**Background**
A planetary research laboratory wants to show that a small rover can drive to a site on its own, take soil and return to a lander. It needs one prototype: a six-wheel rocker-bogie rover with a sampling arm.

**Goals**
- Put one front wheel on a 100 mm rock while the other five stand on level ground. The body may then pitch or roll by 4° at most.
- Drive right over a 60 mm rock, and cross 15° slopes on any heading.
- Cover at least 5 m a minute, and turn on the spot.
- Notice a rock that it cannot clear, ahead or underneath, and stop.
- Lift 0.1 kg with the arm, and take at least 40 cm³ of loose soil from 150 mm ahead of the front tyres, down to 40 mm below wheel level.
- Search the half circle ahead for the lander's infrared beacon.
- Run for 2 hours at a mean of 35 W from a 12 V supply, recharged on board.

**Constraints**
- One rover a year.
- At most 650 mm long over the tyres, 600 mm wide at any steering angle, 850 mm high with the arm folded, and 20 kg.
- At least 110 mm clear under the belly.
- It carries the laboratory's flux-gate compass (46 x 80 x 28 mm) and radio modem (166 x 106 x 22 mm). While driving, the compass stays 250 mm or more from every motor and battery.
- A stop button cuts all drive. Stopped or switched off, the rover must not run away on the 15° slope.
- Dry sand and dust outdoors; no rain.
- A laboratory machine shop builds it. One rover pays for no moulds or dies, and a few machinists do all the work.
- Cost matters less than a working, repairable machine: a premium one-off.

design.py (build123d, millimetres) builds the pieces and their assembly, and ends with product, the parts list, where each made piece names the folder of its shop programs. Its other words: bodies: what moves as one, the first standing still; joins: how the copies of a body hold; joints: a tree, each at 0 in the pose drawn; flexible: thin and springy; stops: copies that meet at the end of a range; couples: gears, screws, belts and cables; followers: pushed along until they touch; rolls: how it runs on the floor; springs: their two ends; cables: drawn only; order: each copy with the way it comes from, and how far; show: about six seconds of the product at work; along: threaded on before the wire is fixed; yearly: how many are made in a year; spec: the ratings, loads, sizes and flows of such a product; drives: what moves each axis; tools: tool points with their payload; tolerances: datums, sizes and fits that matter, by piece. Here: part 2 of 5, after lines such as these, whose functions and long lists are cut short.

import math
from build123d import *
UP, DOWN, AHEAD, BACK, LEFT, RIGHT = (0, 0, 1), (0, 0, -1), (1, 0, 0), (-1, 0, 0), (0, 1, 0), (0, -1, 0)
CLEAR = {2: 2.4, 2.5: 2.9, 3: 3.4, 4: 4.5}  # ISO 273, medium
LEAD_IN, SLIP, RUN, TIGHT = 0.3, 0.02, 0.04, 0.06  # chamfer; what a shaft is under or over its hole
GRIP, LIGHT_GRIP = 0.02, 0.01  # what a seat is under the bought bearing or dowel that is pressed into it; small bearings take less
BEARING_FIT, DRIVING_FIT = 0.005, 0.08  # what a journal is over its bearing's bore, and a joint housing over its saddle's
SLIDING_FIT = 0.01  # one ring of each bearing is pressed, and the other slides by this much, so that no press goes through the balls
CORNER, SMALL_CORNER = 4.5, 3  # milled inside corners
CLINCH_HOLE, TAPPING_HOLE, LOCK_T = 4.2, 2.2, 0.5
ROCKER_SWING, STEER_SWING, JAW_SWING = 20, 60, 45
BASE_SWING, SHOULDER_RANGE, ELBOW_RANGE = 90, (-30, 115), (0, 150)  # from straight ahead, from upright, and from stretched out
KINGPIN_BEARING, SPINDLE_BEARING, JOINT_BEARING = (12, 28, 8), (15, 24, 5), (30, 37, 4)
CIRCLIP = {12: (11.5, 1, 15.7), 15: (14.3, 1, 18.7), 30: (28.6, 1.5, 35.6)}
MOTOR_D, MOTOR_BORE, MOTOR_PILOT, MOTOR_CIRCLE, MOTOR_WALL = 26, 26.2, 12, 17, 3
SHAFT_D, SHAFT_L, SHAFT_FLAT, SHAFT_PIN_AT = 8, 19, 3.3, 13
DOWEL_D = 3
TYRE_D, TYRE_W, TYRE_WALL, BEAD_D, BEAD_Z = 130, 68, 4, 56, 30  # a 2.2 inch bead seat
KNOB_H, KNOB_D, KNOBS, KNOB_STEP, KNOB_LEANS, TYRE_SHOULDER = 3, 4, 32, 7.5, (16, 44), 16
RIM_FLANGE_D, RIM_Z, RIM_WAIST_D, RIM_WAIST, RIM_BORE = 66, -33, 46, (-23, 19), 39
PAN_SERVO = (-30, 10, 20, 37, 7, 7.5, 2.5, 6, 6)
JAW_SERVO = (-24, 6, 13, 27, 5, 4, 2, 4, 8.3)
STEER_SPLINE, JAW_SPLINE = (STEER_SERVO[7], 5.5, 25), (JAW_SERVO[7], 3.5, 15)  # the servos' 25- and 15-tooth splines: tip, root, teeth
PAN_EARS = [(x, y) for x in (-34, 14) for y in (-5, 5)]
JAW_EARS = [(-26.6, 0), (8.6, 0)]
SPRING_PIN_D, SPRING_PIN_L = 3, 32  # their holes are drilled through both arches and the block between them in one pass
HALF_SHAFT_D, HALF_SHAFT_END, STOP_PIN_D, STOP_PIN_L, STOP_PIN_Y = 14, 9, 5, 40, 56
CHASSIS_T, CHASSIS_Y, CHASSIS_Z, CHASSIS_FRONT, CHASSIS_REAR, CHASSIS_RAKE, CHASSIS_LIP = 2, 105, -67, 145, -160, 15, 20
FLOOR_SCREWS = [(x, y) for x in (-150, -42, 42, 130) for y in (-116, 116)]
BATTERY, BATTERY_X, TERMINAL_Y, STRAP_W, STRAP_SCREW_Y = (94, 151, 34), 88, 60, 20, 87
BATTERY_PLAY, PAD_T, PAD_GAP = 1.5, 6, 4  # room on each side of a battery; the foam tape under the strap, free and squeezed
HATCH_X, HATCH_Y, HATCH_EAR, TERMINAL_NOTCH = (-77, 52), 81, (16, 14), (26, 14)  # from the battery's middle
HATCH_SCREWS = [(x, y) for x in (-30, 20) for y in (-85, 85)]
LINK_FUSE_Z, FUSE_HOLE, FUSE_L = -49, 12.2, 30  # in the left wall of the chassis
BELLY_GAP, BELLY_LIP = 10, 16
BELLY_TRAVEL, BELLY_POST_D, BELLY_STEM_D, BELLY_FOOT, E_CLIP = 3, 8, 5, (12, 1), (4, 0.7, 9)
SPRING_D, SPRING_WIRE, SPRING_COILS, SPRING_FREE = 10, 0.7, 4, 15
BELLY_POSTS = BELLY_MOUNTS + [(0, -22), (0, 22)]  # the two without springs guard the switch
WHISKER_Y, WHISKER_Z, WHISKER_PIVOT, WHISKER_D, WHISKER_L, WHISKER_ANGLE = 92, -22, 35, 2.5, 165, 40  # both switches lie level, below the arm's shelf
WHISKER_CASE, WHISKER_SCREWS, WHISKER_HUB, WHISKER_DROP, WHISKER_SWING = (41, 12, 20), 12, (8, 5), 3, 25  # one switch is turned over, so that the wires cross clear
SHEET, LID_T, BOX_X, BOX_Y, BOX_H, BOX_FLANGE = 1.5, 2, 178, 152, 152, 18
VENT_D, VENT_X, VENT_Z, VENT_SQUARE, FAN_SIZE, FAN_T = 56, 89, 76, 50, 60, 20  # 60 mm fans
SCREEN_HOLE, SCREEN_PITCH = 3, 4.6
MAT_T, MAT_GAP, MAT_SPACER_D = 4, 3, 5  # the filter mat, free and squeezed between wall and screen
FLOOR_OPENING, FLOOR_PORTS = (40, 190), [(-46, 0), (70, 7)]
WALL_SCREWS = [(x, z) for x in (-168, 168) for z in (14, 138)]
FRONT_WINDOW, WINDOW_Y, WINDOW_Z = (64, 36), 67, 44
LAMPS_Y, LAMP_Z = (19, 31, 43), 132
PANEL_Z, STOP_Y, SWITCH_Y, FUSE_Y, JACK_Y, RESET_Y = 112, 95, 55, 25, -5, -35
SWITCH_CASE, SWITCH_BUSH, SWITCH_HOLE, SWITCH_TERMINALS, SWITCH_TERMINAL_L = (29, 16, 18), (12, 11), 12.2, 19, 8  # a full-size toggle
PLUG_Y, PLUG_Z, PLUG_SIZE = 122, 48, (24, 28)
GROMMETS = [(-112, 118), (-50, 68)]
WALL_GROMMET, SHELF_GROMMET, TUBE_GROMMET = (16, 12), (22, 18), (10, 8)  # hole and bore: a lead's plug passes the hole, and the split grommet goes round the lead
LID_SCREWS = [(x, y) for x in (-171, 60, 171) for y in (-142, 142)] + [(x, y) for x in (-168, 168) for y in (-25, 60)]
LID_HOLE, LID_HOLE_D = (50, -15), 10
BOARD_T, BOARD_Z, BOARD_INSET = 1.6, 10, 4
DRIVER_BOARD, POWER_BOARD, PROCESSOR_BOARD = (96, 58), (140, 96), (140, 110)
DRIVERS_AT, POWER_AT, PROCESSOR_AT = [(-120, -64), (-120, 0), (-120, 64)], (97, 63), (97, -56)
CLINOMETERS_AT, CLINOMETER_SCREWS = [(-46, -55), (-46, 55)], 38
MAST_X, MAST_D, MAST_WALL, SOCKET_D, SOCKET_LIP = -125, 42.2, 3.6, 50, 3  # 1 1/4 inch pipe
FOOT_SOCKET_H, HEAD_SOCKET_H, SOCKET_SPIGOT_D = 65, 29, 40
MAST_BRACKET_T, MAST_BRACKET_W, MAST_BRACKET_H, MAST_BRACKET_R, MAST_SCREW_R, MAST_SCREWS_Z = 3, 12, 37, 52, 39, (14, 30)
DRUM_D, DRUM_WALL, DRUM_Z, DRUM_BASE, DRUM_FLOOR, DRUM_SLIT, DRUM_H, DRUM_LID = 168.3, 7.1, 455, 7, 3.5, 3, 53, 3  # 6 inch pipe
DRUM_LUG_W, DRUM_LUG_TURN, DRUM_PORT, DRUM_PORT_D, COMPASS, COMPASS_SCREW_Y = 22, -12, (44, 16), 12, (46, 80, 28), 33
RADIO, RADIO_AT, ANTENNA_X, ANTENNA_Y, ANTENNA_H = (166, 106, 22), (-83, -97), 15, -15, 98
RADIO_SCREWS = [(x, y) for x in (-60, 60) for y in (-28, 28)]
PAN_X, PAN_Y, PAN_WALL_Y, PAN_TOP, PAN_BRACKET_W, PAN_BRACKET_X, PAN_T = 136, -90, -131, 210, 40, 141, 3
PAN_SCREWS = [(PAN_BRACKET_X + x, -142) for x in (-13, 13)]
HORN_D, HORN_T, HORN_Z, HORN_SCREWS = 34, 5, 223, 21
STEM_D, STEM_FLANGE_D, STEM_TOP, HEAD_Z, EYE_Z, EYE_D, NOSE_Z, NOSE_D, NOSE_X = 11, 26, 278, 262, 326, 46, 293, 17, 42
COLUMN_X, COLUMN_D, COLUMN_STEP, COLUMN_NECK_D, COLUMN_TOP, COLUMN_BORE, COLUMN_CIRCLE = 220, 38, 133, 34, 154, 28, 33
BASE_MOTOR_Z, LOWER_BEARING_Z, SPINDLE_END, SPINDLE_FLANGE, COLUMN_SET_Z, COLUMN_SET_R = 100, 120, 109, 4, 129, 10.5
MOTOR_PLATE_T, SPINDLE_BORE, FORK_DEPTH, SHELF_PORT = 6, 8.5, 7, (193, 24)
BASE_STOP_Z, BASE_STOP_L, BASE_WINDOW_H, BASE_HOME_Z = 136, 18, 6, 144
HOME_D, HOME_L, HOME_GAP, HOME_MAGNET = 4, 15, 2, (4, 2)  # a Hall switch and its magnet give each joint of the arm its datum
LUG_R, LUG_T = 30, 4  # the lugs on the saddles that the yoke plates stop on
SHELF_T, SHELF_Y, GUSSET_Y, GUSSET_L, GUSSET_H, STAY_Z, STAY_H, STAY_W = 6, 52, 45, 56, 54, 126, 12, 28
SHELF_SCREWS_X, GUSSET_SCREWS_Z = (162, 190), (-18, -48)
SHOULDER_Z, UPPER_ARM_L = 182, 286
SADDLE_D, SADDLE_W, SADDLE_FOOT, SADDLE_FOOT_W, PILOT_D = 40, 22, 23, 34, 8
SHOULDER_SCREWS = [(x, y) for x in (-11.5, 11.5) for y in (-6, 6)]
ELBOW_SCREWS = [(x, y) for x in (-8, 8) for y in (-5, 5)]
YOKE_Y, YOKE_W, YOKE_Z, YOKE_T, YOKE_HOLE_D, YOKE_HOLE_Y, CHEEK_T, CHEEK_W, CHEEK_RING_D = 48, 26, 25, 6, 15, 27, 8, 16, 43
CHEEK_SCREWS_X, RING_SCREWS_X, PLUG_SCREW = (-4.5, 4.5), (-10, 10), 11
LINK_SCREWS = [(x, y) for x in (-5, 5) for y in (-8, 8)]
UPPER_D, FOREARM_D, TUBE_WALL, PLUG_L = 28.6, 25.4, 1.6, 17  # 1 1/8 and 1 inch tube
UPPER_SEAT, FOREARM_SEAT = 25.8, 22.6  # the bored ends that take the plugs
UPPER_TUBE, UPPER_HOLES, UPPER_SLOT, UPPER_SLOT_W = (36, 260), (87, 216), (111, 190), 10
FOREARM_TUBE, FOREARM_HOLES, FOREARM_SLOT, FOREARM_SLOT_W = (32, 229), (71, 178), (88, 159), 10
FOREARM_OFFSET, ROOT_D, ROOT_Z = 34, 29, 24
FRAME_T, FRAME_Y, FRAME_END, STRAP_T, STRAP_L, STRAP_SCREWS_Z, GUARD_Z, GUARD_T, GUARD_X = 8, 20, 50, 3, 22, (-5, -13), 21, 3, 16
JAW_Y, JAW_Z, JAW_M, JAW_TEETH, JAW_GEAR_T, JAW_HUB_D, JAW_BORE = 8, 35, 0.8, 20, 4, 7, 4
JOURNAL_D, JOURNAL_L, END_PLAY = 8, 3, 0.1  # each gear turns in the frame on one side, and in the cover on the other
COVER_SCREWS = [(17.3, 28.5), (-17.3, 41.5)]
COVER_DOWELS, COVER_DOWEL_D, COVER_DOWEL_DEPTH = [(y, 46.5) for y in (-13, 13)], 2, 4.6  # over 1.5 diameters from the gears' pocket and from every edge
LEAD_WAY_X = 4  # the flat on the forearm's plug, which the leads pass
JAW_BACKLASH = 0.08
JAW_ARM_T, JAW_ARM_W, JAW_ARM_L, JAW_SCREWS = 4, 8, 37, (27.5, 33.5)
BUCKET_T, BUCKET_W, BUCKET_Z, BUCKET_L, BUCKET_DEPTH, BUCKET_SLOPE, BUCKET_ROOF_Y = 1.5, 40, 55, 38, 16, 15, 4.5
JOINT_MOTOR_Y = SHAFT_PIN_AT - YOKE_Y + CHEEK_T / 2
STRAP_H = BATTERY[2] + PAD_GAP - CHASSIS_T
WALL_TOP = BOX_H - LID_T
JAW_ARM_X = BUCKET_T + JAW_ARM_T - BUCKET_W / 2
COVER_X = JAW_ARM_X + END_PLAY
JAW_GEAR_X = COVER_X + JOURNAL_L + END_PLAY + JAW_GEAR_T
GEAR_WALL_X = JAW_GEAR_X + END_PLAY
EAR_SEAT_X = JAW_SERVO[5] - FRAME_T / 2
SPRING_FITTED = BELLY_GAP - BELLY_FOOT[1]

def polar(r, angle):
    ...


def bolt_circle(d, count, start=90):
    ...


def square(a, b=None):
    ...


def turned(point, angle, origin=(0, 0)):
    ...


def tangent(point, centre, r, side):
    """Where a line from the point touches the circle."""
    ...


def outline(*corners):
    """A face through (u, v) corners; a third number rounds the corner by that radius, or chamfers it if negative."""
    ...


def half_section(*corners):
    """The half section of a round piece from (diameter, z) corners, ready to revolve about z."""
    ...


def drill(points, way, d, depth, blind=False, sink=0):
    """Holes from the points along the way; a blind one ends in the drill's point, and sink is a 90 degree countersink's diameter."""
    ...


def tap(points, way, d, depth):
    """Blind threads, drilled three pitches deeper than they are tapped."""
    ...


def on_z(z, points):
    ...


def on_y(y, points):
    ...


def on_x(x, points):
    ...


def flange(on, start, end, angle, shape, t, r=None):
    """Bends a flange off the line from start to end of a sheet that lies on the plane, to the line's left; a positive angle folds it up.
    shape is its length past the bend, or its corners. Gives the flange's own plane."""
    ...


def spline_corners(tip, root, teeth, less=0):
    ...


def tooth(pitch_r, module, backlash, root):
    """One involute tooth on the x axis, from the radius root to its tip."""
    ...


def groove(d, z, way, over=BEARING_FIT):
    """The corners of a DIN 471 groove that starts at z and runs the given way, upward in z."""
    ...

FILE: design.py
def make_battery_hatch():
    with BuildPart() as part:
        with BuildSketch():
            add(outline(*[(HATCH_X[k], y * HATCH_Y, 3) for k, y in ((0, -1), (1, -1), (1, 1), (0, 1))]))
            with Locations(*HATCH_SCREWS):
                RectangleRounded(*HATCH_EAR, 2)
                Circle(CLEAR[3] / 2, mode=Mode.SUBTRACT)
        extrude(amount=CHASSIS_T)
    return part.part


def gusset_holes():
    return [(y, z) for y in (-GUSSET_Y, GUSSET_Y) for z in GUSSET_SCREWS_Z]


def whisker_holes():
    return [(y, WHISKER_Z + z) for y, z in square(2 * WHISKER_Y, WHISKER_SCREWS)]


def make_belly_plate():
    floor, y = Plane.XY.offset(CHASSIS_Z - BELLY_GAP - SHEET), CHASSIS_Y - 0.5
    front, rear = CHASSIS_FRONT - 5, CHASSIS_REAR + 5
    with BuildPart() as part:
        extrude(floor * outline((rear, -y), (front, -y), (front, y), (rear, y)), amount=SHEET)
        lip = [(0, 0), (front - rear, 0), (front - rear, BELLY_LIP - 2 * SHEET, 4), (0, BELLY_LIP - 2 * SHEET, 4)]
        flange(floor, (rear, y), (front, y), 90, lip, SHEET)
        flange(floor, (front, -y), (rear, -y), 90, lip, SHEET)
        flange(floor, (front, y - 2), (front, 2 - y), 45, 8, SHEET)
        flange(floor, (rear, 2 - y), (rear, y - 2), 45, 8, SHEET)
        drill(on_z(floor.origin.Z, BELLY_POSTS), UP, CLEAR[3], SHEET)
    return part.part


def make_belly_post():
    """It rises with the belly plate: its stem slides in the floor of the chassis, between its shoulder and an E-clip."""
    (foot_d, foot_t), (root, clip, _), shoulder, inside = BELLY_FOOT, E_CLIP, BELLY_GAP - BELLY_TRAVEL, BELLY_GAP + CHASSIS_T
    above = inside + clip + 0.05
    with BuildPart() as part:
        revolve(half_section((0, 0), (foot_d, 0, -LEAD_IN), (foot_d, foot_t), (BELLY_POST_D, foot_t), (BELLY_POST_D, shoulder, -LEAD_IN), (BELLY_STEM_D, shoulder), (BELLY_STEM_D, inside),
                             (root, inside), (root, above), (BELLY_STEM_D, above), (BELLY_STEM_D, inside + 3, -0.5), (0, inside + 3)), Axis.Z)
        tap([(0, 0, 0)], UP, 3, 5)
    return part.part


def make_belly_spring():
    return tube(SPRING_D, SPRING_WIRE, 0, SPRING_FITTED)


def make_battery_strap():
    """A cage that the hatch presses the battery into: two arms are screwed to the floor, and two hook over the battery's long sides."""
    width, length, height = *BATTERY[:2], STRAP_H
    top, x, y, half = Plane.XY.offset(height), width / 2 + BATTERY_PLAY - SHEET, length / 2 + BATTERY_PLAY - SHEET, STRAP_W / 2
    with BuildPart() as part:
        with BuildSketch(top) as cross:
            Rectangle(STRAP_W, 2 * y)
            Rectangle(2 * x, STRAP_W)
            fillet([v for v in cross.vertices() if max(abs(v.X), abs(v.Y)) < STRAP_W], 3)
        extrude(amount=SHEET)
        for way in (1, -1):
            side = flange(top, (-way * half, way * y), (way * half, way * y), -90, height - 3 * SHEET, SHEET)
            flange(side, (0, height - 3 * SHEET), (STRAP_W, height - 3 * SHEET), 90, [(0, 0), (STRAP_W, 0), (STRAP_W, 14, 3), (0, 14, 3)], SHEET)
            flange(top, (way * x, way * half), (way * x, -way * half), -90, [(0, 0), (STRAP_W, 0), (STRAP_W, 10, 3), (0, 10, 3)], SHEET)
        drill(on_z(0, bolt_circle(2 * STRAP_SCREW_Y, 2)), UP, CLEAR[3], SHEET)
    return part.part


def make_gusset():
    with BuildPart() as part:
        with BuildSketch(Plane.XZ):
            add(outline((CHASSIS_FRONT, -SHELF_T), (CHASSIS_FRONT + GUSSET_L, -SHELF_T), (CHASSIS_FRONT + GUSSET_L, -SHELF_T - 7), (CHASSIS_FRONT + 12, -SHELF_T - GUSSET_H), (CHASSIS_FRONT, -SHELF_T - GUSSET_H)))
        extrude(amount=SHELF_T / 2, both=True)
        tap([(x, 0, -SHELF_T) for x in SHELF_SCREWS_X], DOWN, 3, 7)
        tap([(CHASSIS_FRONT, 0, z) for z in GUSSET_SCREWS_Z], AHEAD, 3, 7)
    return part.part


def make_arm_shelf():
    r, corner = COLUMN_D / 2 + 4, (CHASSIS_FRONT + GUSSET_L, SHELF_Y)
    nose = tangent(corner, (COLUMN_X, 0), r, -1)
    with BuildPart() as part:
        with BuildSketch():
            add(outline((CHASSIS_FRONT, -SHELF_Y), (corner[0], -SHELF_Y, 5), (nose[0], -nose[1]), nose, (*corner, 5), (CHASSIS_FRONT, SHELF_Y)))
            with Locations((COLUMN_X, 0)):
                Circle(r)
            with Locations((COLUMN_X, 0), SHELF_PORT):  # the base motor's tags hang over the first, and its lead comes up through the second
                Circle(SHELF_GROMMET[0] / 2, mode=Mode.SUBTRACT)
        extrude(amount=-SHELF_T)
        drill([(COLUMN_X + x, y, 0) for x, y in bolt_circle(COLUMN_CIRCLE, 4, 45)], DOWN, CLEAR[3], SHELF_T)
        drill([(x, y, 0) for x in SHELF_SCREWS_X for y in (-GUSSET_Y, GUSSET_Y)], DOWN, CLEAR[3], SHELF_T, sink=6.8)
    return part.part


# ---------------------------------------------------------------- electronics box

def board_holes(size, at=(0, 0)):
    return [(at[0] + x, at[1] + y) for x, y in square(size[0] - 2 * BOARD_INSET, size[1] - 2 * BOARD_INSET)]


def standoff_places():
    return [p for at in DRIVERS_AT for p in board_holes(DRIVER_BOARD, at)] + board_holes(POWER_BOARD, POWER_AT) + board_holes(PROCESSOR_BOARD, PROCESSOR_AT)


def clinometer_holes():
    return [turned((0, k * CLINOMETER_SCREWS / 2), turn, at) for at, turn in zip(CLINOMETERS_AT, (0, 90)) for k in (-1, 1)]


def side_nuts():
    return [p for p in LID_SCREWS + PAN_SCREWS if abs(p[1]) > BOX_Y - BOX_FLANGE]


def end_nuts():
    return [p for p in LID_SCREWS if abs(p[1]) < BOX_Y - BOX_FLANGE]


def make_box_body():
    bend = 2 * SHEET
    y, height = BOX_Y - bend, WALL_TOP - 2 * bend
    with BuildPart() as part:
        with BuildSketch():
            Rectangle(2 * BOX_X, 2 * y)
            RectangleRounded(*FLOOR_OPENING, 8, mode=Mode.SUBTRACT)
        extrude(amount=SHEET)
        for way in (1, -1):
            side = flange(Plane.XY, (-way * BOX_X, way * y), (way * BOX_X, way * y), 90, height, SHEET)
            flange(side, (0, height), (2 * BOX_X, height), 90, BOX_FLANGE - bend, SHEET)
        for x in (-VENT_X, VENT_X):
            drill([(x, BOX_Y, VENT_Z)], RIGHT, VENT_D, 2 * BOX_Y)
            drill([(x + u, BOX_Y, VENT_Z + v) for u, v in square(VENT_SQUARE)], RIGHT, CLEAR[3], 2 * BOX_Y)
        drill(on_y(BOX_Y, WALL_SCREWS), RIGHT, CLEAR[3], 2 * BOX_Y)
        drill(on_z(0, FLOOR_SCREWS), UP, CLEAR[3], SHEET)
        drill(on_z(0, standoff_places() + clinometer_holes()), UP, CLINCH_HOLE, SHEET)
        drill(on_z(0, FLOOR_PORTS), UP, WALL_GROMMET[0], SHEET)
        drill(on_z(WALL_TOP, side_nuts()), DOWN, CLINCH_HOLE, SHEET)
    return part.part


def end_wall(way):
    """The front (1) or rear (-1) wall, with the flanges that the sides and the lid are screwed to."""
    bend = 2 * SHEET
    y, low, high = BOX_Y - SHEET - bend, SHEET + 0.2, WALL_TOP - bend
    face, top = Plane(origin=(way * BOX_X, 0, 0), x_dir=(0, -way, 0), z_dir=(-way, 0, 0)), BOX_Y - BOX_FLANGE - 1
    with BuildPart() as part:
        extrude(face * outline((-y, low), (y, low), (y, high), (-y, high)), amount=SHEET)
        flange(face, (-y, low + bend), (-y, high - 1), 90, BOX_FLANGE - bend, SHEET)
        flange(face, (y, high - 1), (y, low + bend), 90, BOX_FLANGE - bend, SHEET)
        flange(face, (-top, high), (top, high), 90, BOX_FLANGE - bend, SHEET)
        drill(on_y(BOX_Y, [p for p in WALL_SCREWS if way * p[0] > 0]), RIGHT, CLINCH_HOLE, 2 * BOX_Y)
        drill(on_z(WALL_TOP, [p for p in end_nuts() if way * p[0] > 0]), DOWN, CLINCH_HOLE, SHEET)
    return part.part


def make_front_wall():
    blank = end_wall(1)
    with BuildPart() as part:
        add(blank)
        with BuildSketch(Plane.YZ.offset(BOX_X)):
            with Locations((WINDOW_Y, WINDOW_Z)):
                RectangleRounded(*FRONT_WINDOW, 1.5)
                with GridLocations(FRONT_WINDOW[0] + 4, FRONT_WINDOW[1] + 6, 2, 2):
                    Circle(1.5)
            with Locations(*[(y, LAMP_Z) for y in LAMPS_Y]):
                Circle(2.55)
            with Locations((0, STAY_Z)):
                Circle(CLEAR[4] / 2)
        extrude(amount=-SHEET, mode=Mode.SUBTRACT)
    return part.part


def make_rear_wall():
    blank = end_wall(-1)
    with BuildPart() as part:
        add(blank)
        with BuildSketch(Plane.YZ.offset(-BOX_X)):
            for y, d in ((STOP_Y, 22.3), (SWITCH_Y, SWITCH_HOLE), (FUSE_Y, FUSE_HOLE), (JACK_Y, 8.2), (RESET_Y, 7.2)):
                with Locations((y, PANEL_Z)):
                    Circle(d / 2)
            with Locations(*GROMMETS):
                Circle(WALL_GROMMET[0] / 2)
            with Locations((PLUG_Y, PLUG_Z), (-PLUG_Y, PLUG_Z)):
                RectangleRounded(*PLUG_SIZE, 1)
        extrude(amount=SHEET, mode=Mode.SUBTRACT)
    return part.part


def make_vent_screen():
    rows = range(-7, 8)
    grid = [(SCREEN_PITCH * (i + j % 2 / 2), polar(SCREEN_PITCH, 60)[1] * j) for i in rows for j in rows]
    with BuildPart() as part:
        with BuildSketch():
            RectangleRounded(FAN_SIZE, FAN_SIZE, 4)
            with Locations(*[p for p in grid if math.hypot(*p) < (VENT_D - SCREEN_HOLE) / 2]):
                Circle(SCREEN_HOLE / 2, mode=Mode.SUBTRACT)
            with Locations(*square(VENT_SQUARE)):
                Circle(CLEAR[3] / 2, mode=Mode.SUBTRACT)
        extrude(amount=SHEET)
    return part.part


def make_filter_mat():
    """Open-cell foam of 60 pores an inch; it hangs on the four spacers."""
    with BuildPart() as part:
        with BuildSketch():
            RectangleRounded(FAN_SIZE, FAN_SIZE, 4)
            with Locations(*square(VENT_SQUARE)):
                Circle(MAT_SPACER_D / 2, mode=Mode.SUBTRACT)
        extrude(amount=MAT_T)
    return part.part


def radio_holes():
    return [(RADIO_AT[0] + x, RADIO_AT[1] + y) for x, y in RADIO_SCREWS]


def mast_holes():
    return [(MAST_X + x, y) for x, y in bolt_circle(2 * MAST_SCREW_R, 4, 45)]


def make_lid():
    with BuildPart() as part:
        with BuildSketch():
            RectangleRounded(2 * BOX_X, 2 * BOX_Y, 2)
        extrude(amount=LID_T)
        drill(on_z(0, LID_SCREWS + PAN_SCREWS + radio_holes()), UP, CLEAR[3], LID_T)
        drill(on_z(0, mast_holes()), UP, CLINCH_HOLE, LID_T)
        drill(on_z(0, [LID_HOLE]), UP, LID_HOLE_D, LID_T)
    return part.part


def board(size):
    with BuildPart() as part:
        with BuildSketch():
            Rectangle(*size)
        extrude(amount=BOARD_T)
        drill(on_z(0, board_holes(size)), UP, 3.2, BOARD_T)
    return part.part


def make_wheel_driver_board():
    return board(DRIVER_BOARD)


def make_arm_driver_board():
    return board(DRIVER_BOARD)


def make_power_board():
    return board(POWER_BOARD)


def make_processor_board():
    return board(PROCESSOR_BOARD)


# ---------------------------------------------------------------- mast and beacon detector

def tube(d, wall, start, end):
    with BuildPart() as part:
        with BuildSketch(Plane.XY.offset(start)):
            Circle(d / 2)
            Circle(d / 2 - wall, mode=Mode.SUBTRACT)
        extrude(amount=end - start)
    return part.part


def drill_mast_pilots(lift):
    """The brackets' screws cut their thread through socket and pipe."""
    for x, y in bolt_circle(SOCKET_D, 4, 45):
        drill([(x, y, z + lift) for z in MAST_SCREWS_Z], (-x, -y, 0), TAPPING_HOLE, SOCKET_D / 4)


def make_mast():
    pipe = tube(MAST_D, MAST_WALL, 0, DRUM_Z - BOX_H - 2 * SOCKET_LIP)
    with BuildPart() as part:
        add(pipe)
        drill_mast_pilots(-SOCKET_LIP)
    return part.part


def make_foot_socket():
    bore, way = MAST_D + 0.1, MAST_D - 2 * MAST_WALL
    with BuildPart() as part:
        revolve(half_section((way, 0), (SOCKET_D, 0), (SOCKET_D, FOOT_SOCKET_H, -1), (bore, FOOT_SOCKET_H, -0.5), (bore, SOCKET_LIP), (way, SOCKET_LIP)), Axis.Z)
        drill_mast_pilots(0)
    return part.part


def make_head_socket():
    """PVC solvent cement holds it on the mast and in the drum base; both seats have 0.05 of play a side."""
    bore, way, spigot = MAST_D + 0.1, MAST_D - 2 * MAST_WALL, SOCKET_SPIGOT_D - 0.1
    with BuildPart() as part:
        revolve(half_section((way, DRUM_FLOOR), (spigot, DRUM_FLOOR, -0.5), (spigot, 0), (SOCKET_D, 0), (SOCKET_D, -HEAD_SOCKET_H, -1), (bore, -HEAD_SOCKET_H, -0.5),
                             (bore, -SOCKET_LIP), (way, -SOCKET_LIP)), Axis.Z)
    return part.part


def make_mast_bracket():
    half, heel = MAST_BRACKET_W / 2, SOCKET_D / 2 + 2 * MAST_BRACKET_T
    height = MAST_BRACKET_H - 2 * MAST_BRACKET_T
    with BuildPart() as part:
        extrude(outline((heel, -half), (MAST_BRACKET_R, -half, 2), (MAST_BRACKET_R, half, 2), (heel, half)), amount=MAST_BRACKET_T)
        flange(Plane.XY, (heel, -half), (heel, half), 90, [(0, 0), (2 * half, 0), (2 * half, height, 2), (0, height, 2)], MAST_BRACKET_T)
        drill([(MAST_SCREW_R, 0, 0)], UP, CLEAR[3], MAST_BRACKET_T)
        drill([(SOCKET_D / 2, 0, z) for z in MAST_SCREWS_Z], AHEAD, CLEAR[3], MAST_BRACKET_T)
    return part.part


def drum_screws():
    return bolt_circle(DRUM_D - DRUM_WALL, 4, DRUM_LUG_TURN)


def make_drum_base():
    with BuildPart() as part:
        with BuildSketch():
            Circle(DRUM_D / 2)
        extrude(amount=DRUM_BASE + DRUM_SLIT)
        with BuildSketch(Plane.XY.offset(DRUM_BASE)):  # leaves four lugs, with the air slit between them
            Circle(DRUM_D)
            for turn in (0, 90):
                Rectangle(DRUM_D + 2, DRUM_LUG_W, rotation=DRUM_LUG_TURN + turn, mode=Mode.SUBTRACT)
        extrude(amount=DRUM_SLIT, mode=Mode.SUBTRACT)
        drill([(0, 0, DRUM_FLOOR)], UP, DRUM_D - 2 * DRUM_WALL, DRUM_H)
        drill([(0, 0, 0)], UP, SOCKET_SPIGOT_D, DRUM_FLOOR)
        drill(on_z(0, drum_screws() + bolt_circle(2 * COMPASS_SCREW_Y, 2)), UP, CLEAR[3], DRUM_BASE + DRUM_SLIT)
        drill(on_z(0, [DRUM_PORT]), UP, DRUM_PORT_D, DRUM_FLOOR)
    return part.part


def make_drum_ring():
    pipe = tube(DRUM_D, DRUM_WALL, 0, DRUM_H)
    with BuildPart() as part:
        add(pipe)
        tap(on_z(0, drum_screws()), UP, 3, 8)
    return part.part


def make_drum_lid():
    """PVC solvent cement holds it on the drum ring."""
    with BuildPart() as part:
        revolve(half_section((0, 0), (DRUM_D, 0), (DRUM_D, DRUM_LID, -1), (0, DRUM_LID)), Axis.Z)
    return part.part


def pan_ears():
    return [turned(p, 90, (PAN_X, PAN_Y)) for p in PAN_EARS]


def make_detector_bracket():
    bend, half, (rear, front, width) = 2 * PAN_T, PAN_BRACKET_W / 2, PAN_SERVO[:3]
    foot, heel, height = Plane.XY.offset(BOX_H), PAN_WALL_Y - bend, PAN_TOP - BOX_H - 2 * bend
    reach = PAN_Y + front + 12 - PAN_WALL_Y - PAN_T
    with BuildPart() as part:
        extrude(foot * outline((PAN_BRACKET_X - half, heel), (PAN_BRACKET_X - half, 2 - BOX_Y, 2), (PAN_BRACKET_X + half, 2 - BOX_Y, 2), (PAN_BRACKET_X + half, heel)), amount=PAN_T)
        wall = flange(foot, (PAN_BRACKET_X - half, heel), (PAN_BRACKET_X + half, heel), 90, height, PAN_T)
        flange(wall, (0, height), (2 * half, height), -90, [(0, 0), (2 * half, 0), (2 * half, reach, 3), (0, reach, 3)], PAN_T)
        with Locations((PAN_X, PAN_Y + (rear + front) / 2, PAN_TOP)):
            Box(width + 0.6, front - rear + 0.6, 2 * PAN_T, mode=Mode.SUBTRACT)
        drill(on_z(PAN_TOP, pan_ears()), DOWN, CLEAR[3], PAN_T)
        drill(on_z(BOX_H, PAN_SCREWS), UP, CLEAR[3], PAN_T)
    return part.part


def make_detector_stem():
    foot = HORN_Z + HORN_T
    with BuildPart() as part:
        revolve(half_section((7, foot), (STEM_FLANGE_D, foot), (STEM_FLANGE_D, foot + 3, -0.5), (STEM_D, foot + 3), (STEM_D, HEAD_Z - 16), (STEM_D + 4, HEAD_Z - 10), (STEM_D + 4, HEAD_Z),
                             (STEM_D - 1, HEAD_Z), (STEM_D - 1, STEM_TOP, -0.5), (0, STEM_TOP), (0, foot + 3), (7, foot + 3)), Axis.Z)
        drill(on_z(foot, bolt_circle(HORN_SCREWS, 2)), UP, CLEAR[2], 3)
    return part.part

def make_detector_head():
    """A round eye for the wide infrared receiver and a snout for the narrow one, on a tapered neck."""
    with BuildPart() as part:
        with BuildSketch(Plane.XY.offset(HEAD_Z)):
            RectangleRounded(20, 20, 8)
        with BuildSketch(Plane.XY.offset(NOSE_Z - 11)):
            with Locations((1, 0)):
                RectangleRounded(36, 27, 8)
        loft()
        with BuildSketch(Plane.XY.offset(NOSE_Z - 11)):
            with Locations((1, 0)):
                RectangleRounded(36, 27, 8)
        extrude(amount=EYE_Z - NOSE_Z + 11)
        eye = half_section((0, -27), (28, -27, 6), (28, -18), (EYE_D, -18, 5), (EYE_D, 22, 3), (0, 22))
        revolve(Plane.YZ.shift_origin((0, 0, EYE_Z)) * eye, Axis((0, 0, EYE_Z), AHEAD))
        revolve(Plane.YZ.shift_origin((0, 0, NOSE_Z)) * half_section((0, 0), (NOSE_D, 0), (NOSE_D, NOSE_X, 3), (0, NOSE_X)), Axis((0, 0, NOSE_Z), AHEAD))
        drill([(22, 0, EYE_Z)], BACK, EYE_D - 10, 22)
        drill([(22, 0, EYE_Z)], BACK, 20, 45)
        drill([(NOSE_X, 0, NOSE_Z)], BACK, 10, 24)
        drill([(NOSE_X, 0, NOSE_Z)], BACK, 5, 2 * NOSE_X)  # the lead's way
        drill([(-10, 0, NOSE_Z)], UP, 5, EYE_Z - NOSE_Z)
        drill([(0, 0, HEAD_Z)], UP, STEM_D - 0.8, STEM_TOP - HEAD_Z + 1)
    return part.part


# ---------------------------------------------------------------- arm

def motor_plate_screws(r):
    """Each radial screw's place at the radius r, and its way outward; they lie between the motor's screws."""
    return [((*polar(r, angle), BASE_MOTOR_Z + MOTOR_PLATE_T / 2), (*polar(1, angle), 0)) for angle in (30, 150, 270)]


def make_motor_plate():
    d, top = COLUMN_BORE - RUN, BASE_MOTOR_Z + MOTOR_PLATE_T
    with BuildPart() as part:
        revolve(half_section((MOTOR_PILOT, BASE_MOTOR_Z), (d, BASE_MOTOR_Z, -LEAD_IN), (d, top, -LEAD_IN), (MOTOR_PILOT, top)), Axis.Z)
        drill(on_z(top, bolt_circle(MOTOR_CIRCLE, 3)), DOWN, CLEAR[2.5], MOTOR_PLATE_T)
        for point, way in motor_plate_screws(MOTOR_PILOT / 4):
            drill([point], way, 3, d / 2)
    return part.part


def make_column():
    seat, room, ledge = SPINDLE_BEARING[1] + SLIDING_FIT, MOTOR_CIRCLE + 5.4, BASE_MOTOR_Z + MOTOR_PLATE_T
    with BuildPart() as part:
        revolve(half_section((COLUMN_BORE, 0, -0.5), (COLUMN_D, 0, -0.5), (COLUMN_D, COLUMN_STEP, -0.5), (COLUMN_NECK_D, COLUMN_STEP), (COLUMN_NECK_D, COLUMN_TOP, -0.5), (seat, COLUMN_TOP, -0.5),
                             (seat, LOWER_BEARING_Z), (room, LOWER_BEARING_Z), (room, ledge), (COLUMN_BORE, ledge)), Axis.Z)
        for point, way in motor_plate_screws(COLUMN_BORE / 4):
            drill([point], way, CLEAR[3], COLUMN_D / 2)
        tap(on_z(0, bolt_circle(COLUMN_CIRCLE, 4, 45)), UP, 3, 8)
        drill([(-COLUMN_NECK_D / 2, 0, BASE_HOME_Z)], AHEAD, HOME_D + 0.1, COLUMN_NECK_D / 2)
        drill([(0, -COLUMN_D / 2, COLUMN_SET_Z)], LEFT, 4, COLUMN_D / 2)
        drill([(-COLUMN_D / 2, 0, STAY_Z)], AHEAD, 4, COLUMN_D / 2)
    return part.part


def make_column_stay():
    with BuildPart() as part:
        with BuildSketch(Plane.XY.offset(STAY_Z - STAY_H / 2)):
            add(outline((BOX_X, -STAY_W / 2, 1), (COLUMN_X - 14, -STAY_W / 2), (COLUMN_X - 14, STAY_W / 2), (BOX_X, STAY_W / 2, 1)))
            with Locations((COLUMN_X, 0)):
                Circle(COLUMN_D / 2, mode=Mode.SUBTRACT)
        extrude(amount=STAY_H)
        drill([(BOX_X, 0, STAY_Z)], AHEAD, CLEAR[4], COLUMN_X - BOX_X)
    return part.part


def make_spindle():
    """Its fork slides over the cross pin in the motor's shaft, and its bore clears the shaft: it takes torque, but no thrust or side load."""
    d, top, floor = SPINDLE_BEARING[0] + BEARING_FIT, SHOULDER_Z - SADDLE_FOOT, BASE_MOTOR_Z + SHAFT_L + 1
    with BuildPart() as part:
        revolve(half_section((0, floor), (SPINDLE_BORE, floor), (SPINDLE_BORE, SPINDLE_END, -LEAD_IN), (d, SPINDLE_END, -0.8), *groove(SPINDLE_BEARING[0], LOWER_BEARING_Z, -1), (d, COLUMN_TOP), (d + 2.6, COLUMN_TOP),
                             (d + 2.6, top - SPINDLE_FLANGE), (COLUMN_NECK_D, top - SPINDLE_FLANGE), (COLUMN_NECK_D, top, -0.5), (PILOT_D - SLIP, top), (PILOT_D - SLIP, top + 2, -0.5), (0, top + 2)), Axis.Z)
        with Locations((0, 0, SPINDLE_END)):
            Box(2 * d, DOWEL_D + RUN, 2 * FORK_DEPTH, mode=Mode.SUBTRACT)
        drill([(d / 2, 0, BASE_STOP_Z)], BACK, STOP_PIN_D - GRIP, d)
        drill([(-d / 2, 0, BASE_HOME_Z)], AHEAD, HOME_MAGNET[0] + 0.1, HOME_MAGNET[1] + 0.5)
        drill(on_z(top - SPINDLE_FLANGE, SHOULDER_SCREWS), UP, CLEAR[3], SPINDLE_FLANGE, sink=6.8)
    return part.part


def make_bearing_spacer():
    """The column's set screw seats in a spot in it, and so holds the spindle down; the edges of its window stop the spindle's pin a quarter turn each way."""
    _, seat, width = SPINDLE_BEARING
    with BuildPart() as part:
        revolve(half_section((seat - 5, LOWER_BEARING_Z + width), (seat - 0.1, LOWER_BEARING_Z + width, -LEAD_IN), (seat - 0.1, COLUMN_TOP - width, -LEAD_IN), (seat - 5, COLUMN_TOP - width)), Axis.Z)
        with Locations((-STOP_PIN_D / 2, 0, BASE_STOP_Z)):
            Box(seat, seat, BASE_WINDOW_H, align=(Align.MIN, Align.CENTER, Align.CENTER), mode=Mode.SUBTRACT)
        drill([(0, -seat / 2, COLUMN_SET_Z)], LEFT, 4.1, seat / 2 - COLUMN_SET_R)
    return part.part


def saddle(screws, stops):
    """stops gives the yoke's angle at its rear (-1) or front (1) lug."""
    foot, land = (SADDLE_FOOT_W / 2, -SADDLE_FOOT), math.sqrt(LUG_R ** 2 - (YOKE_W / 2) ** 2)
    side = tangent(foot, (0, 0), SADDLE_D / 2, 1)
    with BuildPart() as part:
        with BuildSketch(Plane.XZ):
            Circle(SADDLE_D / 2)
            add(outline((-side[0], side[1]), (-foot[0], foot[1]), foot, side))
            for end, angle in stops.items():
                lug = [(YOKE_W / 2, 0), (YOKE_W / 2, land), (YOKE_W / 2 + LUG_T, land - LUG_T), (YOKE_W / 2 + LUG_T, 0)]
                add(outline(*[turned((end * x, z), -angle) for x, z in lug]))
            offset(amount=SMALL_CORNER, kind=Kind.INTERSECTION)
            offset(amount=-SMALL_CORNER)  # rounds the inside corners
        extrude(amount=SADDLE_W / 2, both=True)
        drill([(0, SADDLE_W / 2, 0)], RIGHT, JOINT_BEARING[0], SADDLE_W, sink=JOINT_BEARING[0] + 1)
        drill([(0, 0, -SADDLE_FOOT)], UP, PILOT_D, 3)
        drill([(0, 0, SADDLE_D / 2)], DOWN, HOME_MAGNET[0] + 0.1, HOME_MAGNET[1] + 0.2)
        tap(on_z(-SADDLE_FOOT, screws), UP, 3, 6)
    return part.part


def make_shoulder_saddle():
    """Forward, the yoke plate stops on its foot."""
    return saddle(SHOULDER_SCREWS, {-1: SHOULDER_RANGE[0]})


def make_elbow_saddle():
    return saddle(ELBOW_SCREWS, {end: angle - 90 for end, angle in zip((-1, 1), ELBOW_RANGE)})


def make_joint_housing():
    """Lies across the arm, pressed into its saddle; z runs to the left, toward the motor's open end."""
    d, face, shoulder = JOINT_BEARING[0], JOINT_MOTOR_Y - MOTOR_WALL, YOKE_Y - CHEEK_T
    with BuildPart() as part:
        revolve(half_section((MOTOR_PILOT, face), (d - 0.4, face, -0.5), (d - 0.4, -SADDLE_W / 2 - 1), (d + DRIVING_FIT, -SADDLE_W / 2), (d + DRIVING_FIT, SADDLE_W / 2), (d + 2, SADDLE_W / 2), (d + 2, shoulder),
                             (d - SLIP, shoulder), (d - SLIP, YOKE_Y, -0.5), (MOTOR_BORE, YOKE_Y, -0.5), (MOTOR_BORE, JOINT_MOTOR_Y), (MOTOR_PILOT, JOINT_MOTOR_Y)), Axis.Z)
        drill(on_z(face, bolt_circle(MOTOR_CIRCLE, 3)), UP, CLEAR[2.5], MOTOR_WALL)
    return part.part


def make_drive_cheek():
    half = CHEEK_W / 2
    with BuildPart() as part:
        with BuildSketch(Plane.XZ):
            add(outline((-half, -half, 3), (half, -half, 3), (half, YOKE_Z), (-half, YOKE_Z)))
        extrude(amount=CHEEK_T / 2, both=True)
        drill([(0, CHEEK_T / 2, 0)], RIGHT, SHAFT_D, CHEEK_T, sink=SHAFT_D + 2 * LEAD_IN)
        drill([(half, 0, 0)], BACK, DOWEL_D - GRIP, CHEEK_W)
        tap([(x, 0, YOKE_Z) for x in CHEEK_SCREWS_X], DOWN, 3, 7)
    return part.part


def make_bearing_cheek():
    _, seat, width = JOINT_BEARING
    top = (YOKE_W / 2, YOKE_Z)
    side = tangent(top, (0, 0), CHEEK_RING_D / 2, -1)
    with BuildPart() as part:
        with BuildSketch(Plane.XZ):
            Circle(CHEEK_RING_D / 2)
            add(outline(side, top, (-top[0], top[1]), (-side[0], side[1])))
        extrude(amount=CHEEK_T / 2, both=True)
        drill([(0, -CHEEK_T / 2, 0)], LEFT, seat - 2.5, CHEEK_T)
        drill([(0, -CHEEK_T / 2, 0)], LEFT, seat - GRIP, width, sink=seat + 2 * LEAD_IN)
        tap([(x, 0, YOKE_Z) for x in RING_SCREWS_X], DOWN, 3, 5)
    return part.part


def yoke_screws():
    y = YOKE_Y - CHEEK_T / 2
    return [(x, -y) for x in CHEEK_SCREWS_X], [(x, y) for x in RING_SCREWS_X]


def make_yoke_plate():
    with BuildPart() as part:
        with BuildSketch(Plane.XY.offset(YOKE_Z)):
            RectangleRounded(YOKE_W, 2 * YOKE_Y, 1)
            with Locations((0, YOKE_HOLE_Y), (0, -YOKE_HOLE_Y)):
                Circle(YOKE_HOLE_D / 2, mode=Mode.SUBTRACT)
        extrude(amount=YOKE_T)
        drill(on_z(YOKE_Z, [p for row in yoke_screws() for p in row]), UP, CLEAR[3], YOKE_T)
        drill(on_z(YOKE_Z, LINK_SCREWS), UP, CLEAR[3], YOKE_T, sink=6.8)
        drill([(0, 0, YOKE_Z)], UP, HOME_D + 0.1, YOKE_T)
    return part.part


def make_shoulder_plug():
    spigot, foot, seat = UPPER_SEAT - RUN, YOKE_Z + YOKE_T, UPPER_TUBE[0]
    with BuildPart() as part:
        revolve(half_section((PILOT_D, foot), (UPPER_D + 1.4, foot, -0.5), (UPPER_D + 1.4, seat), (spigot, seat), (spigot, seat + PLUG_L, -0.8), (PILOT_D, seat + PLUG_L)), Axis.Z)
        tap(on_z(foot, LINK_SCREWS), UP, 3, 7)
        drill([(UPPER_D / 2, 0, seat + PLUG_SCREW)], BACK, 3, UPPER_D)
    return part.part


def make_elbow_plug():
    spigot, top, seat = UPPER_SEAT - RUN, UPPER_ARM_L - SADDLE_FOOT, UPPER_TUBE[1]
    with BuildPart() as part:
        revolve(half_section((0, seat - PLUG_L), (spigot, seat - PLUG_L, -LEAD_IN), (spigot, seat), (UPPER_D + 1.4, seat), (UPPER_D + 1.4, top, -0.5), (PILOT_D - SLIP, top), (PILOT_D - SLIP, top + 2, -0.5), (0, top + 2)), Axis.Z)
        drill(on_z(top, ELBOW_SCREWS), DOWN, CLEAR[3], top - seat + PLUG_L)
        drill([(0, UPPER_D / 2, seat - PLUG_SCREW)], RIGHT, 3, UPPER_D)
    return part.part


def slotted_tube(d, ends, holes, slot, width):
    """Lightened from four sides by a slot between two holes."""
    blank = tube(d, TUBE_WALL, *ends)
    with BuildPart() as part:
        add(blank)
        for side in (Plane.XZ, Plane.YZ):
            with BuildSketch(side):
                with Locations((0, sum(slot) / 2)):
                    SlotOverall(slot[1] - slot[0], width, rotation=90)
                with Locations(*[(0, z) for z in holes]):
                    Circle(width / 2)
            extrude(amount=d, both=True, mode=Mode.SUBTRACT)
    return part.part


def make_upper_arm():
    blank = slotted_tube(UPPER_D, UPPER_TUBE, UPPER_HOLES, UPPER_SLOT, UPPER_SLOT_W)
    with BuildPart() as part:
        add(blank)
        for z, way in zip(UPPER_TUBE, (UP, DOWN)):
            drill([(0, 0, z)], way, UPPER_SEAT, PLUG_L + 1, sink=UPPER_SEAT + 2 * LEAD_IN)
        drill([(UPPER_D / 2, 0, UPPER_TUBE[0] + PLUG_SCREW)], BACK, CLEAR[3], UPPER_D)
        drill([(0, UPPER_D / 2, UPPER_TUBE[1] - PLUG_SCREW)], RIGHT, CLEAR[3], UPPER_D)
    return part.part


def make_forearm_root():
    spigot, seat = FOREARM_SEAT - RUN, FOREARM_TUBE[0]
    half = FOREARM_OFFSET - YOKE_Z - YOKE_T
    with BuildPart() as part:
        revolve(half_section((0, -YOKE_W / 2), (ROOT_D, -YOKE_W / 2, -0.5), (ROOT_D, seat, -0.5), (spigot, seat), (spigot, seat + PLUG_L, -0.8), (0, seat + PLUG_L)), Axis.Z)
        for way in (1, -1):  # leaves the tongue that lies on the yoke
            with Locations((way * (half + ROOT_D / 2), 0, ROOT_Z)):
                Box(ROOT_D, ROOT_D + 2, 2 * ROOT_Z, align=(Align.CENTER, Align.CENTER, Align.MAX), mode=Mode.SUBTRACT)
        drill([(half, y, z) for z, y in LINK_SCREWS], BACK, 3, 2 * half)
        drill([(half, 0, 0)], BACK, HOME_D + 1, 2 * half)
        drill([(FOREARM_D / 2, 0, seat + PLUG_SCREW)], BACK, 3, FOREARM_D)
    return part.part


def make_forearm():
    blank = slotted_tube(FOREARM_D, FOREARM_TUBE, FOREARM_HOLES, FOREARM_SLOT, FOREARM_SLOT_W)
    with BuildPart() as part:
        add(blank)
        for z, way in zip(FOREARM_TUBE, (UP, DOWN)):
            drill([(0, 0, z)], way, FOREARM_SEAT, PLUG_L + 1, sink=FOREARM_SEAT + 2 * LEAD_IN)
        drill([(FOREARM_D / 2, 0, FOREARM_TUBE[0] + PLUG_SCREW)], BACK, CLEAR[3], FOREARM_D)
        drill([(0, FOREARM_D / 2, FOREARM_TUBE[1] + z) for z in STRAP_SCREWS_Z], RIGHT, CLEAR[3], FOREARM_D)
    return part.part


def make_scoop_plug():
    """Fills the forearm's end, so that the frame's straps are screwed to solid metal."""
    d = FOREARM_SEAT - RUN
    with BuildPart() as part:
        revolve(half_section((0, -PLUG_L - 1), (d, -PLUG_L - 1, -LEAD_IN), (d, 0, -LEAD_IN), (0, 0)), Axis.Z)
        split(bisect_by=Plane.YZ.offset(LEAD_WAY_X), keep=Keep.BOTTOM)
        drill([(0, d / 2, z) for z in STRAP_SCREWS_Z], RIGHT, 3, d)
    return part.part


def gear_axes():
    return [(y, JAW_Z) for y in (-JAW_Y, JAW_Y)]


def ear_screws():
    """The servo's upper and lower ear, and the clip for the probe's lead."""
    upper, lower = [JAW_Z + z for z, _ in JAW_EARS]
    return (JAW_Y, upper), (JAW_Y, lower), (-JAW_Y, upper)


def case_corners():
    return [(FRAME_Y, FRAME_END - 6, 1), (FRAME_Y - 6, FRAME_END, 1), (6 - FRAME_Y, FRAME_END, 1), (-FRAME_Y, FRAME_END - 6, 1)]


def make_scoop_frame():
    """The servo lies in a pocket on its underside; the wall above the pocket carries the gears' inner journals."""
    inner, outer, (rear, front, width, _, ear) = FOREARM_D / 2, FOREARM_D / 2 + STRAP_T, JAW_SERVO[:5]
    strap = [(inner, SMALL_CORNER, SMALL_CORNER), (inner, -STRAP_L), (outer, -STRAP_L), (outer, 2, SMALL_CORNER), (FRAME_Y, 7, 1)]
    (upper, lower, clip), middle = ear_screws(), (JAW_Y, JAW_Z + (rear + front) / 2)
    with BuildPart() as part:
        with BuildSketch(Plane.YZ):
            add(outline(*strap, *case_corners(), *[(-c[0], *c[1:]) for c in strap[::-1]]))
        extrude(amount=FRAME_T / 2, both=True)
        with BuildSketch(Plane.YZ):
            add(outline((-FRAME_Y, GUARD_Z), (FRAME_Y, GUARD_Z), *case_corners()))
        extrude(amount=GEAR_WALL_X)
        with Locations((0, 0, GUARD_Z + GUARD_T / 2)):
            Box(2 * GUARD_X, 2 * FRAME_Y, GUARD_T)
        for floor, size in ((EAR_SEAT_X, (width - 2, front - rear + 2 * ear + 3)), (GEAR_WALL_X + JOURNAL_L, (width + 0.5, front - rear + 0.5))):
            with BuildSketch(Plane.YZ.offset(floor)):
                with Locations(middle):
                    RectangleRounded(*size, SMALL_CORNER)
            extrude(amount=2 * GUARD_X, mode=Mode.SUBTRACT)
        drill(on_x(GEAR_WALL_X, gear_axes()), AHEAD, JOURNAL_D, GUARD_X, sink=JOURNAL_D + 2 * LEAD_IN)
        drill(on_x(GEAR_WALL_X, COVER_DOWELS), AHEAD, COVER_DOWEL_D, COVER_DOWEL_DEPTH, blind=True)  # H7, for ISO 2338 m6 dowels
        drill(on_x(GEAR_WALL_X, [*COVER_SCREWS, upper, clip]), AHEAD, CLEAR[2], GUARD_X)
        drill(on_x(GEAR_WALL_X, [lower]), AHEAD, 2, GUARD_X)
        drill([(0, outer, z) for z in STRAP_SCREWS_Z], RIGHT, CLEAR[3], 2 * outer)
        tap([(0, 0, FRAME_END)], DOWN, 3, 5)
    return part.part


def make_gear_cover():
    """Keeps the sand from the gears, and carries their outer journals; two dowels hold it in line with the frame."""
    tip = JAW_M * (JAW_TEETH + 2) / 2
    with BuildPart() as part:
        with BuildSketch(Plane.YZ.offset(COVER_X)):
            add(outline((-FRAME_Y, GUARD_Z + GUARD_T + 0.3, 1), (FRAME_Y, GUARD_Z + GUARD_T + 0.3, 1), *case_corners()))
        extrude(amount=GEAR_WALL_X - COVER_X)
        with BuildSketch(Plane.YZ.offset(COVER_X + JOURNAL_L)):
            with Locations((0, JAW_Z)):
                SlotCenterToCenter(2 * JAW_Y, 2 * tip + 0.8)
        extrude(amount=GUARD_X, mode=Mode.SUBTRACT)
        drill(on_x(COVER_X + JOURNAL_L, gear_axes()), BACK, JOURNAL_D, JOURNAL_L, sink=JOURNAL_D + 2 * LEAD_IN)
        drill(on_x(GEAR_WALL_X, COVER_DOWELS), BACK, COVER_DOWEL_D + SLIDING_FIT, COVER_DOWEL_DEPTH, blind=True)
        drill(on_x(COVER_X, COVER_SCREWS), AHEAD, 2, GUARD_X)
    return part.part


def gear_blank(tip):
    """The half section of a jaw's gear: inner journal, teeth, outer journal, and the hub that is knurled and pressed into the jaw's arm."""
    journal, hub, seat = JOURNAL_D - RUN, JAW_HUB_D + TIGHT, JAW_GEAR_X - JAW_ARM_X
    return [(journal, -JOURNAL_L, -LEAD_IN), (journal, 0), (tip, 0), (tip, JAW_GEAR_T), (journal, JAW_GEAR_T), (journal, seat), (hub, seat), (hub, seat + JAW_ARM_T, -LEAD_IN)]


def jaw_gear(bore):
    pitch_r = JAW_M * JAW_TEETH / 2
    root = pitch_r - 1.25 * JAW_M
    one, blank = tooth(pitch_r, JAW_M, JAW_BACKLASH, root), gear_blank(2 * root - 1)
    with BuildPart() as part:
        with BuildSketch():
            Circle(root)
            with PolarLocations(0, JAW_TEETH):
                add(one)
        extrude(amount=JAW_GEAR_T)
        revolve(half_section((0, blank[0][1]), *blank, (0, blank[-1][1])), Axis.Z)
        extrude(bore, amount=blank[-1][1], both=True, mode=Mode.SUBTRACT)
    return part.part


def make_servo_gear():
    return jaw_gear(outline(*spline_corners(*JAW_SPLINE)))


def make_jaw_gear():
    return jaw_gear(Circle(JAW_BORE / 2))


def make_jaw_arm():
    """The round tails of the two arms meet when the jaws are open, and keep the ground's push off the servo."""
    half = JAW_ARM_W / 2
    tail = (JAW_Y - half) / math.sin(math.radians(JAW_SWING)) + half
    with BuildPart() as part:
        with BuildSketch() as plan:
            Circle(JAW_HUB_D / 2 + 2)
            add(outline((-tail, -half, half), (JAW_ARM_L, -half, 2), (JAW_ARM_L, half, 2), (-tail, half, half)))
            fillet([v for v in plan.vertices() if 0 < v.X < JAW_HUB_D], CORNER)
        extrude(amount=JAW_ARM_T)
        drill([(0, 0, 0)], UP, JAW_HUB_D, JAW_ARM_T)
        drill([(x, 0, 0) for x in JAW_SCREWS], UP, 2, JAW_ARM_T)
    return part.part


def make_jaw():
    """Roof, back and floor of a wedge-shaped bucket, open toward y = 0, where the two jaws meet. Its sides are TIG-welded on, and the rims are lapped together."""
    t, bend, (run, rise) = BUCKET_T, 2 * BUCKET_T, polar(1, BUCKET_SLOPE)
    back, x = Plane(origin=(0, BUCKET_DEPTH, BUCKET_Z), x_dir=AHEAD, z_dir=(0, -run, rise)), BUCKET_W / 2 - t
    start, short = [bend * math.tan(math.radians(45 + k * BUCKET_SLOPE / 2)) for k in (-1, 1)]
    end, roof = BUCKET_L / run - short, x - JAW_ARM_T - 0.5
    with BuildPart() as part:
        extrude(back * outline((-x, start), (x, start), (x, end), (-x, end)), amount=t)
        flange(back, (-x, end), (x, end), 90 + BUCKET_SLOPE, BUCKET_DEPTH + BUCKET_L * rise / run - short - SLIP, t)
        flange(back, (roof, start), (-roof, start), 90 - BUCKET_SLOPE, BUCKET_DEPTH - start - BUCKET_ROOF_Y, t)
    return part.part


def bucket_side(screws):
    lip, foot, bend = BUCKET_DEPTH + BUCKET_L * math.tan(math.radians(BUCKET_SLOPE)), BUCKET_Z + BUCKET_L, 2 * BUCKET_T
    with BuildPart() as part:
        with BuildSketch(Plane.YZ):
            add(outline((SLIP, BUCKET_Z), (BUCKET_DEPTH, BUCKET_Z, bend), (lip, foot, bend), (SLIP, foot)))
        extrude(amount=BUCKET_T / 2, both=True)
        if screws:
            drill([(BUCKET_T / 2, JAW_Y, JAW_Z + z) for z in screws], BACK, CLEAR[2], BUCKET_T)
    return part.part


def make_jaw_cheek():
    return bucket_side(JAW_SCREWS)


def make_jaw_side():
    return bucket_side([])

# ---------------------------------------------------------------- bought parts

def screw(head, d, length, socket=0.0, top=0.0):
    """A screw from the half section of its head; socket is a hexagon's width, or a cross recess if negative."""
    with BuildPart() as part:
        revolve(half_section((0, -length), (d, -length, -0.12 * d), *head), Axis.Z)
        with BuildSketch(Plane.XY.offset(top)):
            if socket > 0:
                RegularPolygon(socket / 2, 6, major_radius=False)
            else:
                Rectangle(-socket, 0.22 * d)
                Rectangle(0.22 * d, -socket)
        extrude(amount=-0.45 * d, mode=Mode.SUBTRACT)
    return part.part


def make_cap_screw(d, length):
    head, socket = {2: (3.8, 1.5), 2.5: (4.5, 2), 3: (5.5, 2.5), 4: (7, 3)}[d]
    return screw([(d, 0), (head, 0), (head, d, -0.1 * d), (0, d)], d, length, socket, d)


def make_button_screw(d, length):
    head, height = 1.9 * d, 0.55 * d
    return screw([(d, 0), (head, 0), (head, 0.15 * height), (0.75 * head, height, 0.6 * d), (0, height)], d, length, 0.625 * d, height)


def make_pan_screw(d, length):
    head, height = {2: (4, 1.6), 2.5: (5, 2.1), 2.9: (5.5, 2.4), 3: (5.6, 2.4)}[d]
    return screw([(d, 0), (head, 0), (head, height, 0.55 * height), (0, height)], d, length, -0.9 * d, height)


def make_sunk_screw(d, length):
    return screw([(d, -0.62 * d), (2.24 * d, 0), (0, 0)], d, length, 0.625 * d)


def make_set_screw(d, length):
    return screw([(d, 0), (0, 0)], d, length, d / 2)


def make_nut(d, flats, height):
    with BuildPart() as part:
        with BuildSketch():
            RegularPolygon(flats / 2, 6, major_radius=False)
            Circle(d / 2, mode=Mode.SUBTRACT)
        extrude(amount=height)
    return part.part


def round_part(*corners):
    with BuildPart() as part:
        revolve(half_section(*corners), Axis.Z)
    return part.part


def make_ring(bore, d, height):
    return round_part((bore, 0), (d, 0), (d, height), (bore, height))


def make_dowel(d, length):
    return round_part((0, 0), (d, 0, -0.1 * d), (d, length, -0.1 * d), (0, length))


def make_spring_pin():
    """As it sits in its hole; free, it is 3.4 across."""
    d, bore = SPRING_PIN_D + 2 * GRIP, 0.6 * SPRING_PIN_D
    with BuildPart() as part:
        revolve(half_section((bore, 0), (d, 0, -LEAD_IN), (d, SPRING_PIN_L, -LEAD_IN), (bore, SPRING_PIN_L)), Axis.Z)
        Box(d, 0.3, SPRING_PIN_L, align=(Align.MIN, Align.CENTER, Align.MIN), mode=Mode.SUBTRACT)
    return part.part


def make_clinch_nut():
    return round_part((3, -0.9), (CLINCH_HOLE, -0.9), (CLINCH_HOLE, 0), (6.3, 0), (6.3, 1.5), (3, 1.5))


def make_inner_ring(bore, d, width):
    land = bore + 0.32 * (d - bore)
    return round_part((bore, 0, -0.2), (land, 0), (land, width), (bore, width, -0.2))


def make_outer_ring(bore, d, width):
    """With the balls and the seals, which lie back from its faces."""
    seal, land = bore + 0.32 * (d - bore) + 0.1, d - 0.3 * (d - bore)
    return round_part((seal, 0.3), (land, 0.3), (land, 0), (d, 0, -0.3), (d, width, -0.3), (land, width), (land, width - 0.3), (seal, width - 0.3))


def make_circlip(shaft):
    root, t, d = CIRCLIP[shaft]
    with BuildPart() as part:
        with BuildSketch():
            Circle(d / 2)
            Circle(root / 2, mode=Mode.SUBTRACT)
            Rectangle(d, shaft / 8, align=(Align.MIN, Align.CENTER), mode=Mode.SUBTRACT)
        extrude(amount=t)
    return part.part


def tyre_section(inset):
    """The corners of the casing's outside, or of its inside at the given depth."""
    crown, wall = TYRE_D - 2 * KNOB_H - 2 * inset, TYRE_W / 2 - inset
    side = [(BEAD_D, BEAD_Z - inset), (RIM_FLANGE_D + 4, BEAD_Z - inset), (RIM_FLANGE_D + 14, wall, 8), (crown, wall, TYRE_SHOULDER - inset)]
    return side + [(c[0], -c[1], *c[2:]) for c in side[::-1]]


def knob_rows():
    """Radius, z and lean of each row of pins, from one shoulder over the crown to the other."""
    crown, flat = TYRE_D / 2 - KNOB_H, TYRE_W / 2 - TYRE_SHOULDER
    shoulder = [(crown - TYRE_SHOULDER + polar(TYRE_SHOULDER, lean)[0], flat + polar(TYRE_SHOULDER, lean)[1], lean) for lean in KNOB_LEANS]
    return [(r, -z, -lean) for r, z, lean in shoulder[::-1]] + [(crown, k * KNOB_STEP, 0) for k in range(-2, 3)] + shoulder


def make_tyre():
    pin = Solid.make_cylinder(KNOB_D / 2, KNOB_H + 1, Plane.XY.offset(-1))
    with BuildPart() as part:
        revolve(half_section(*tyre_section(0), *tyre_section(TYRE_WALL)[::-1]), Axis.Z)
        add([Rot(0, 0, (n + row % 2 / 2 + 0.25) * 360 / KNOBS) * Pos(r, 0, z) * Rot(0, 90 - lean, 0) * pin for row, (r, z, lean) in enumerate(knob_rows()) for n in range(KNOBS)], clean=False)
    return part.part


def make_foam_insert():
    return round_part(*tyre_section(TYRE_WALL))


def make_gearmotor(length):
    """Gearhead and motor; the shaft comes out along z from the face at z = 0."""
    with BuildPart() as part:
        revolve(half_section((0, -length), (MOTOR_D - 0.6, -length, -1), (MOTOR_D - 0.6, -0.5 * length), (MOTOR_D, -0.5 * length), (MOTOR_D, 0, -LEAD_IN), (MOTOR_PILOT, 0), (MOTOR_PILOT, 2, -LEAD_IN),
                             (SHAFT_D + 0.06, 2), (SHAFT_D + 0.06, -7.9), (21, -7.9), (21, -12.1), (0, -12.1)), Axis.Z)
        drill(on_z(0, bolt_circle(MOTOR_CIRCLE, 3)), DOWN, 2.5, 6)
        with Locations((-7, 0, -length), (7, 0, -length)):
            Box(0.6, 3, 6)
    return part.part


def make_gearmotor_shaft(pinned):
    with BuildPart() as part:
        revolve(half_section((0, -12), (20, -12), (20, -8), (SHAFT_D, -8), (SHAFT_D, SHAFT_L, -0.5), (0, SHAFT_L)), Axis.Z)
        if pinned:
            drill([(SHAFT_D / 2, 0, SHAFT_PIN_AT)], BACK, DOWEL_D + SLIP, SHAFT_D)
        else:
            with Locations((SHAFT_FLAT, 0, SHAFT_L)):
                Box(SHAFT_D, SHAFT_D, 12, align=(Align.MIN, Align.CENTER, Align.MAX), mode=Mode.SUBTRACT)
    return part.part


def make_servo(sizes, ears, ear_hole):
    """The spline comes out along z from the top face at z = 0."""
    rear, front, width, height, ear, below, ear_t, spline, _ = sizes
    with BuildPart() as part:
        with Locations(((rear + front) / 2, 0, -height / 2)):
            Box(front - rear, width, height)
        fillet(part.edges().filter_by(Axis.Z), 2.4)
        chamfer(part.edges().group_by(Axis.Z)[0], 0.8)
        with Locations(((rear + front) / 2, 0, -below - ear_t / 2)):
            Box(front - rear + 2 * ear, width - 3, ear_t)
        if spline > 4:
            Cylinder(7, 4)
        revolve(half_section((0, -8.1), (spline + 5, -8.1), (spline + 5, -4.9), (spline + 0.06, -4.9), (spline + 0.06, 2), (0, 2)), Axis.Z, mode=Mode.SUBTRACT)
        drill(on_z(-below, ears), DOWN, ear_hole, ear_t)
    return part.part


def make_servo_spline(sizes):
    spline, height = sizes[7:]
    return round_part((0, -8), (spline + 4, -8), (spline + 4, -5), (spline, -5), (spline, height, -LEAD_IN), (0, height))


def make_sliding_spline(sizes, teeth, root):
    d, height = sizes[7:]
    with BuildPart() as part:
        revolve(half_section((0, -8), (d + 4, -8), (d + 4, -5), (d, -5), (d, root), (0, root)), Axis.Z)
        extrude(Plane.XY.offset(root) * outline(*spline_corners(*teeth, RUN)), amount=height - root)
    return part.part
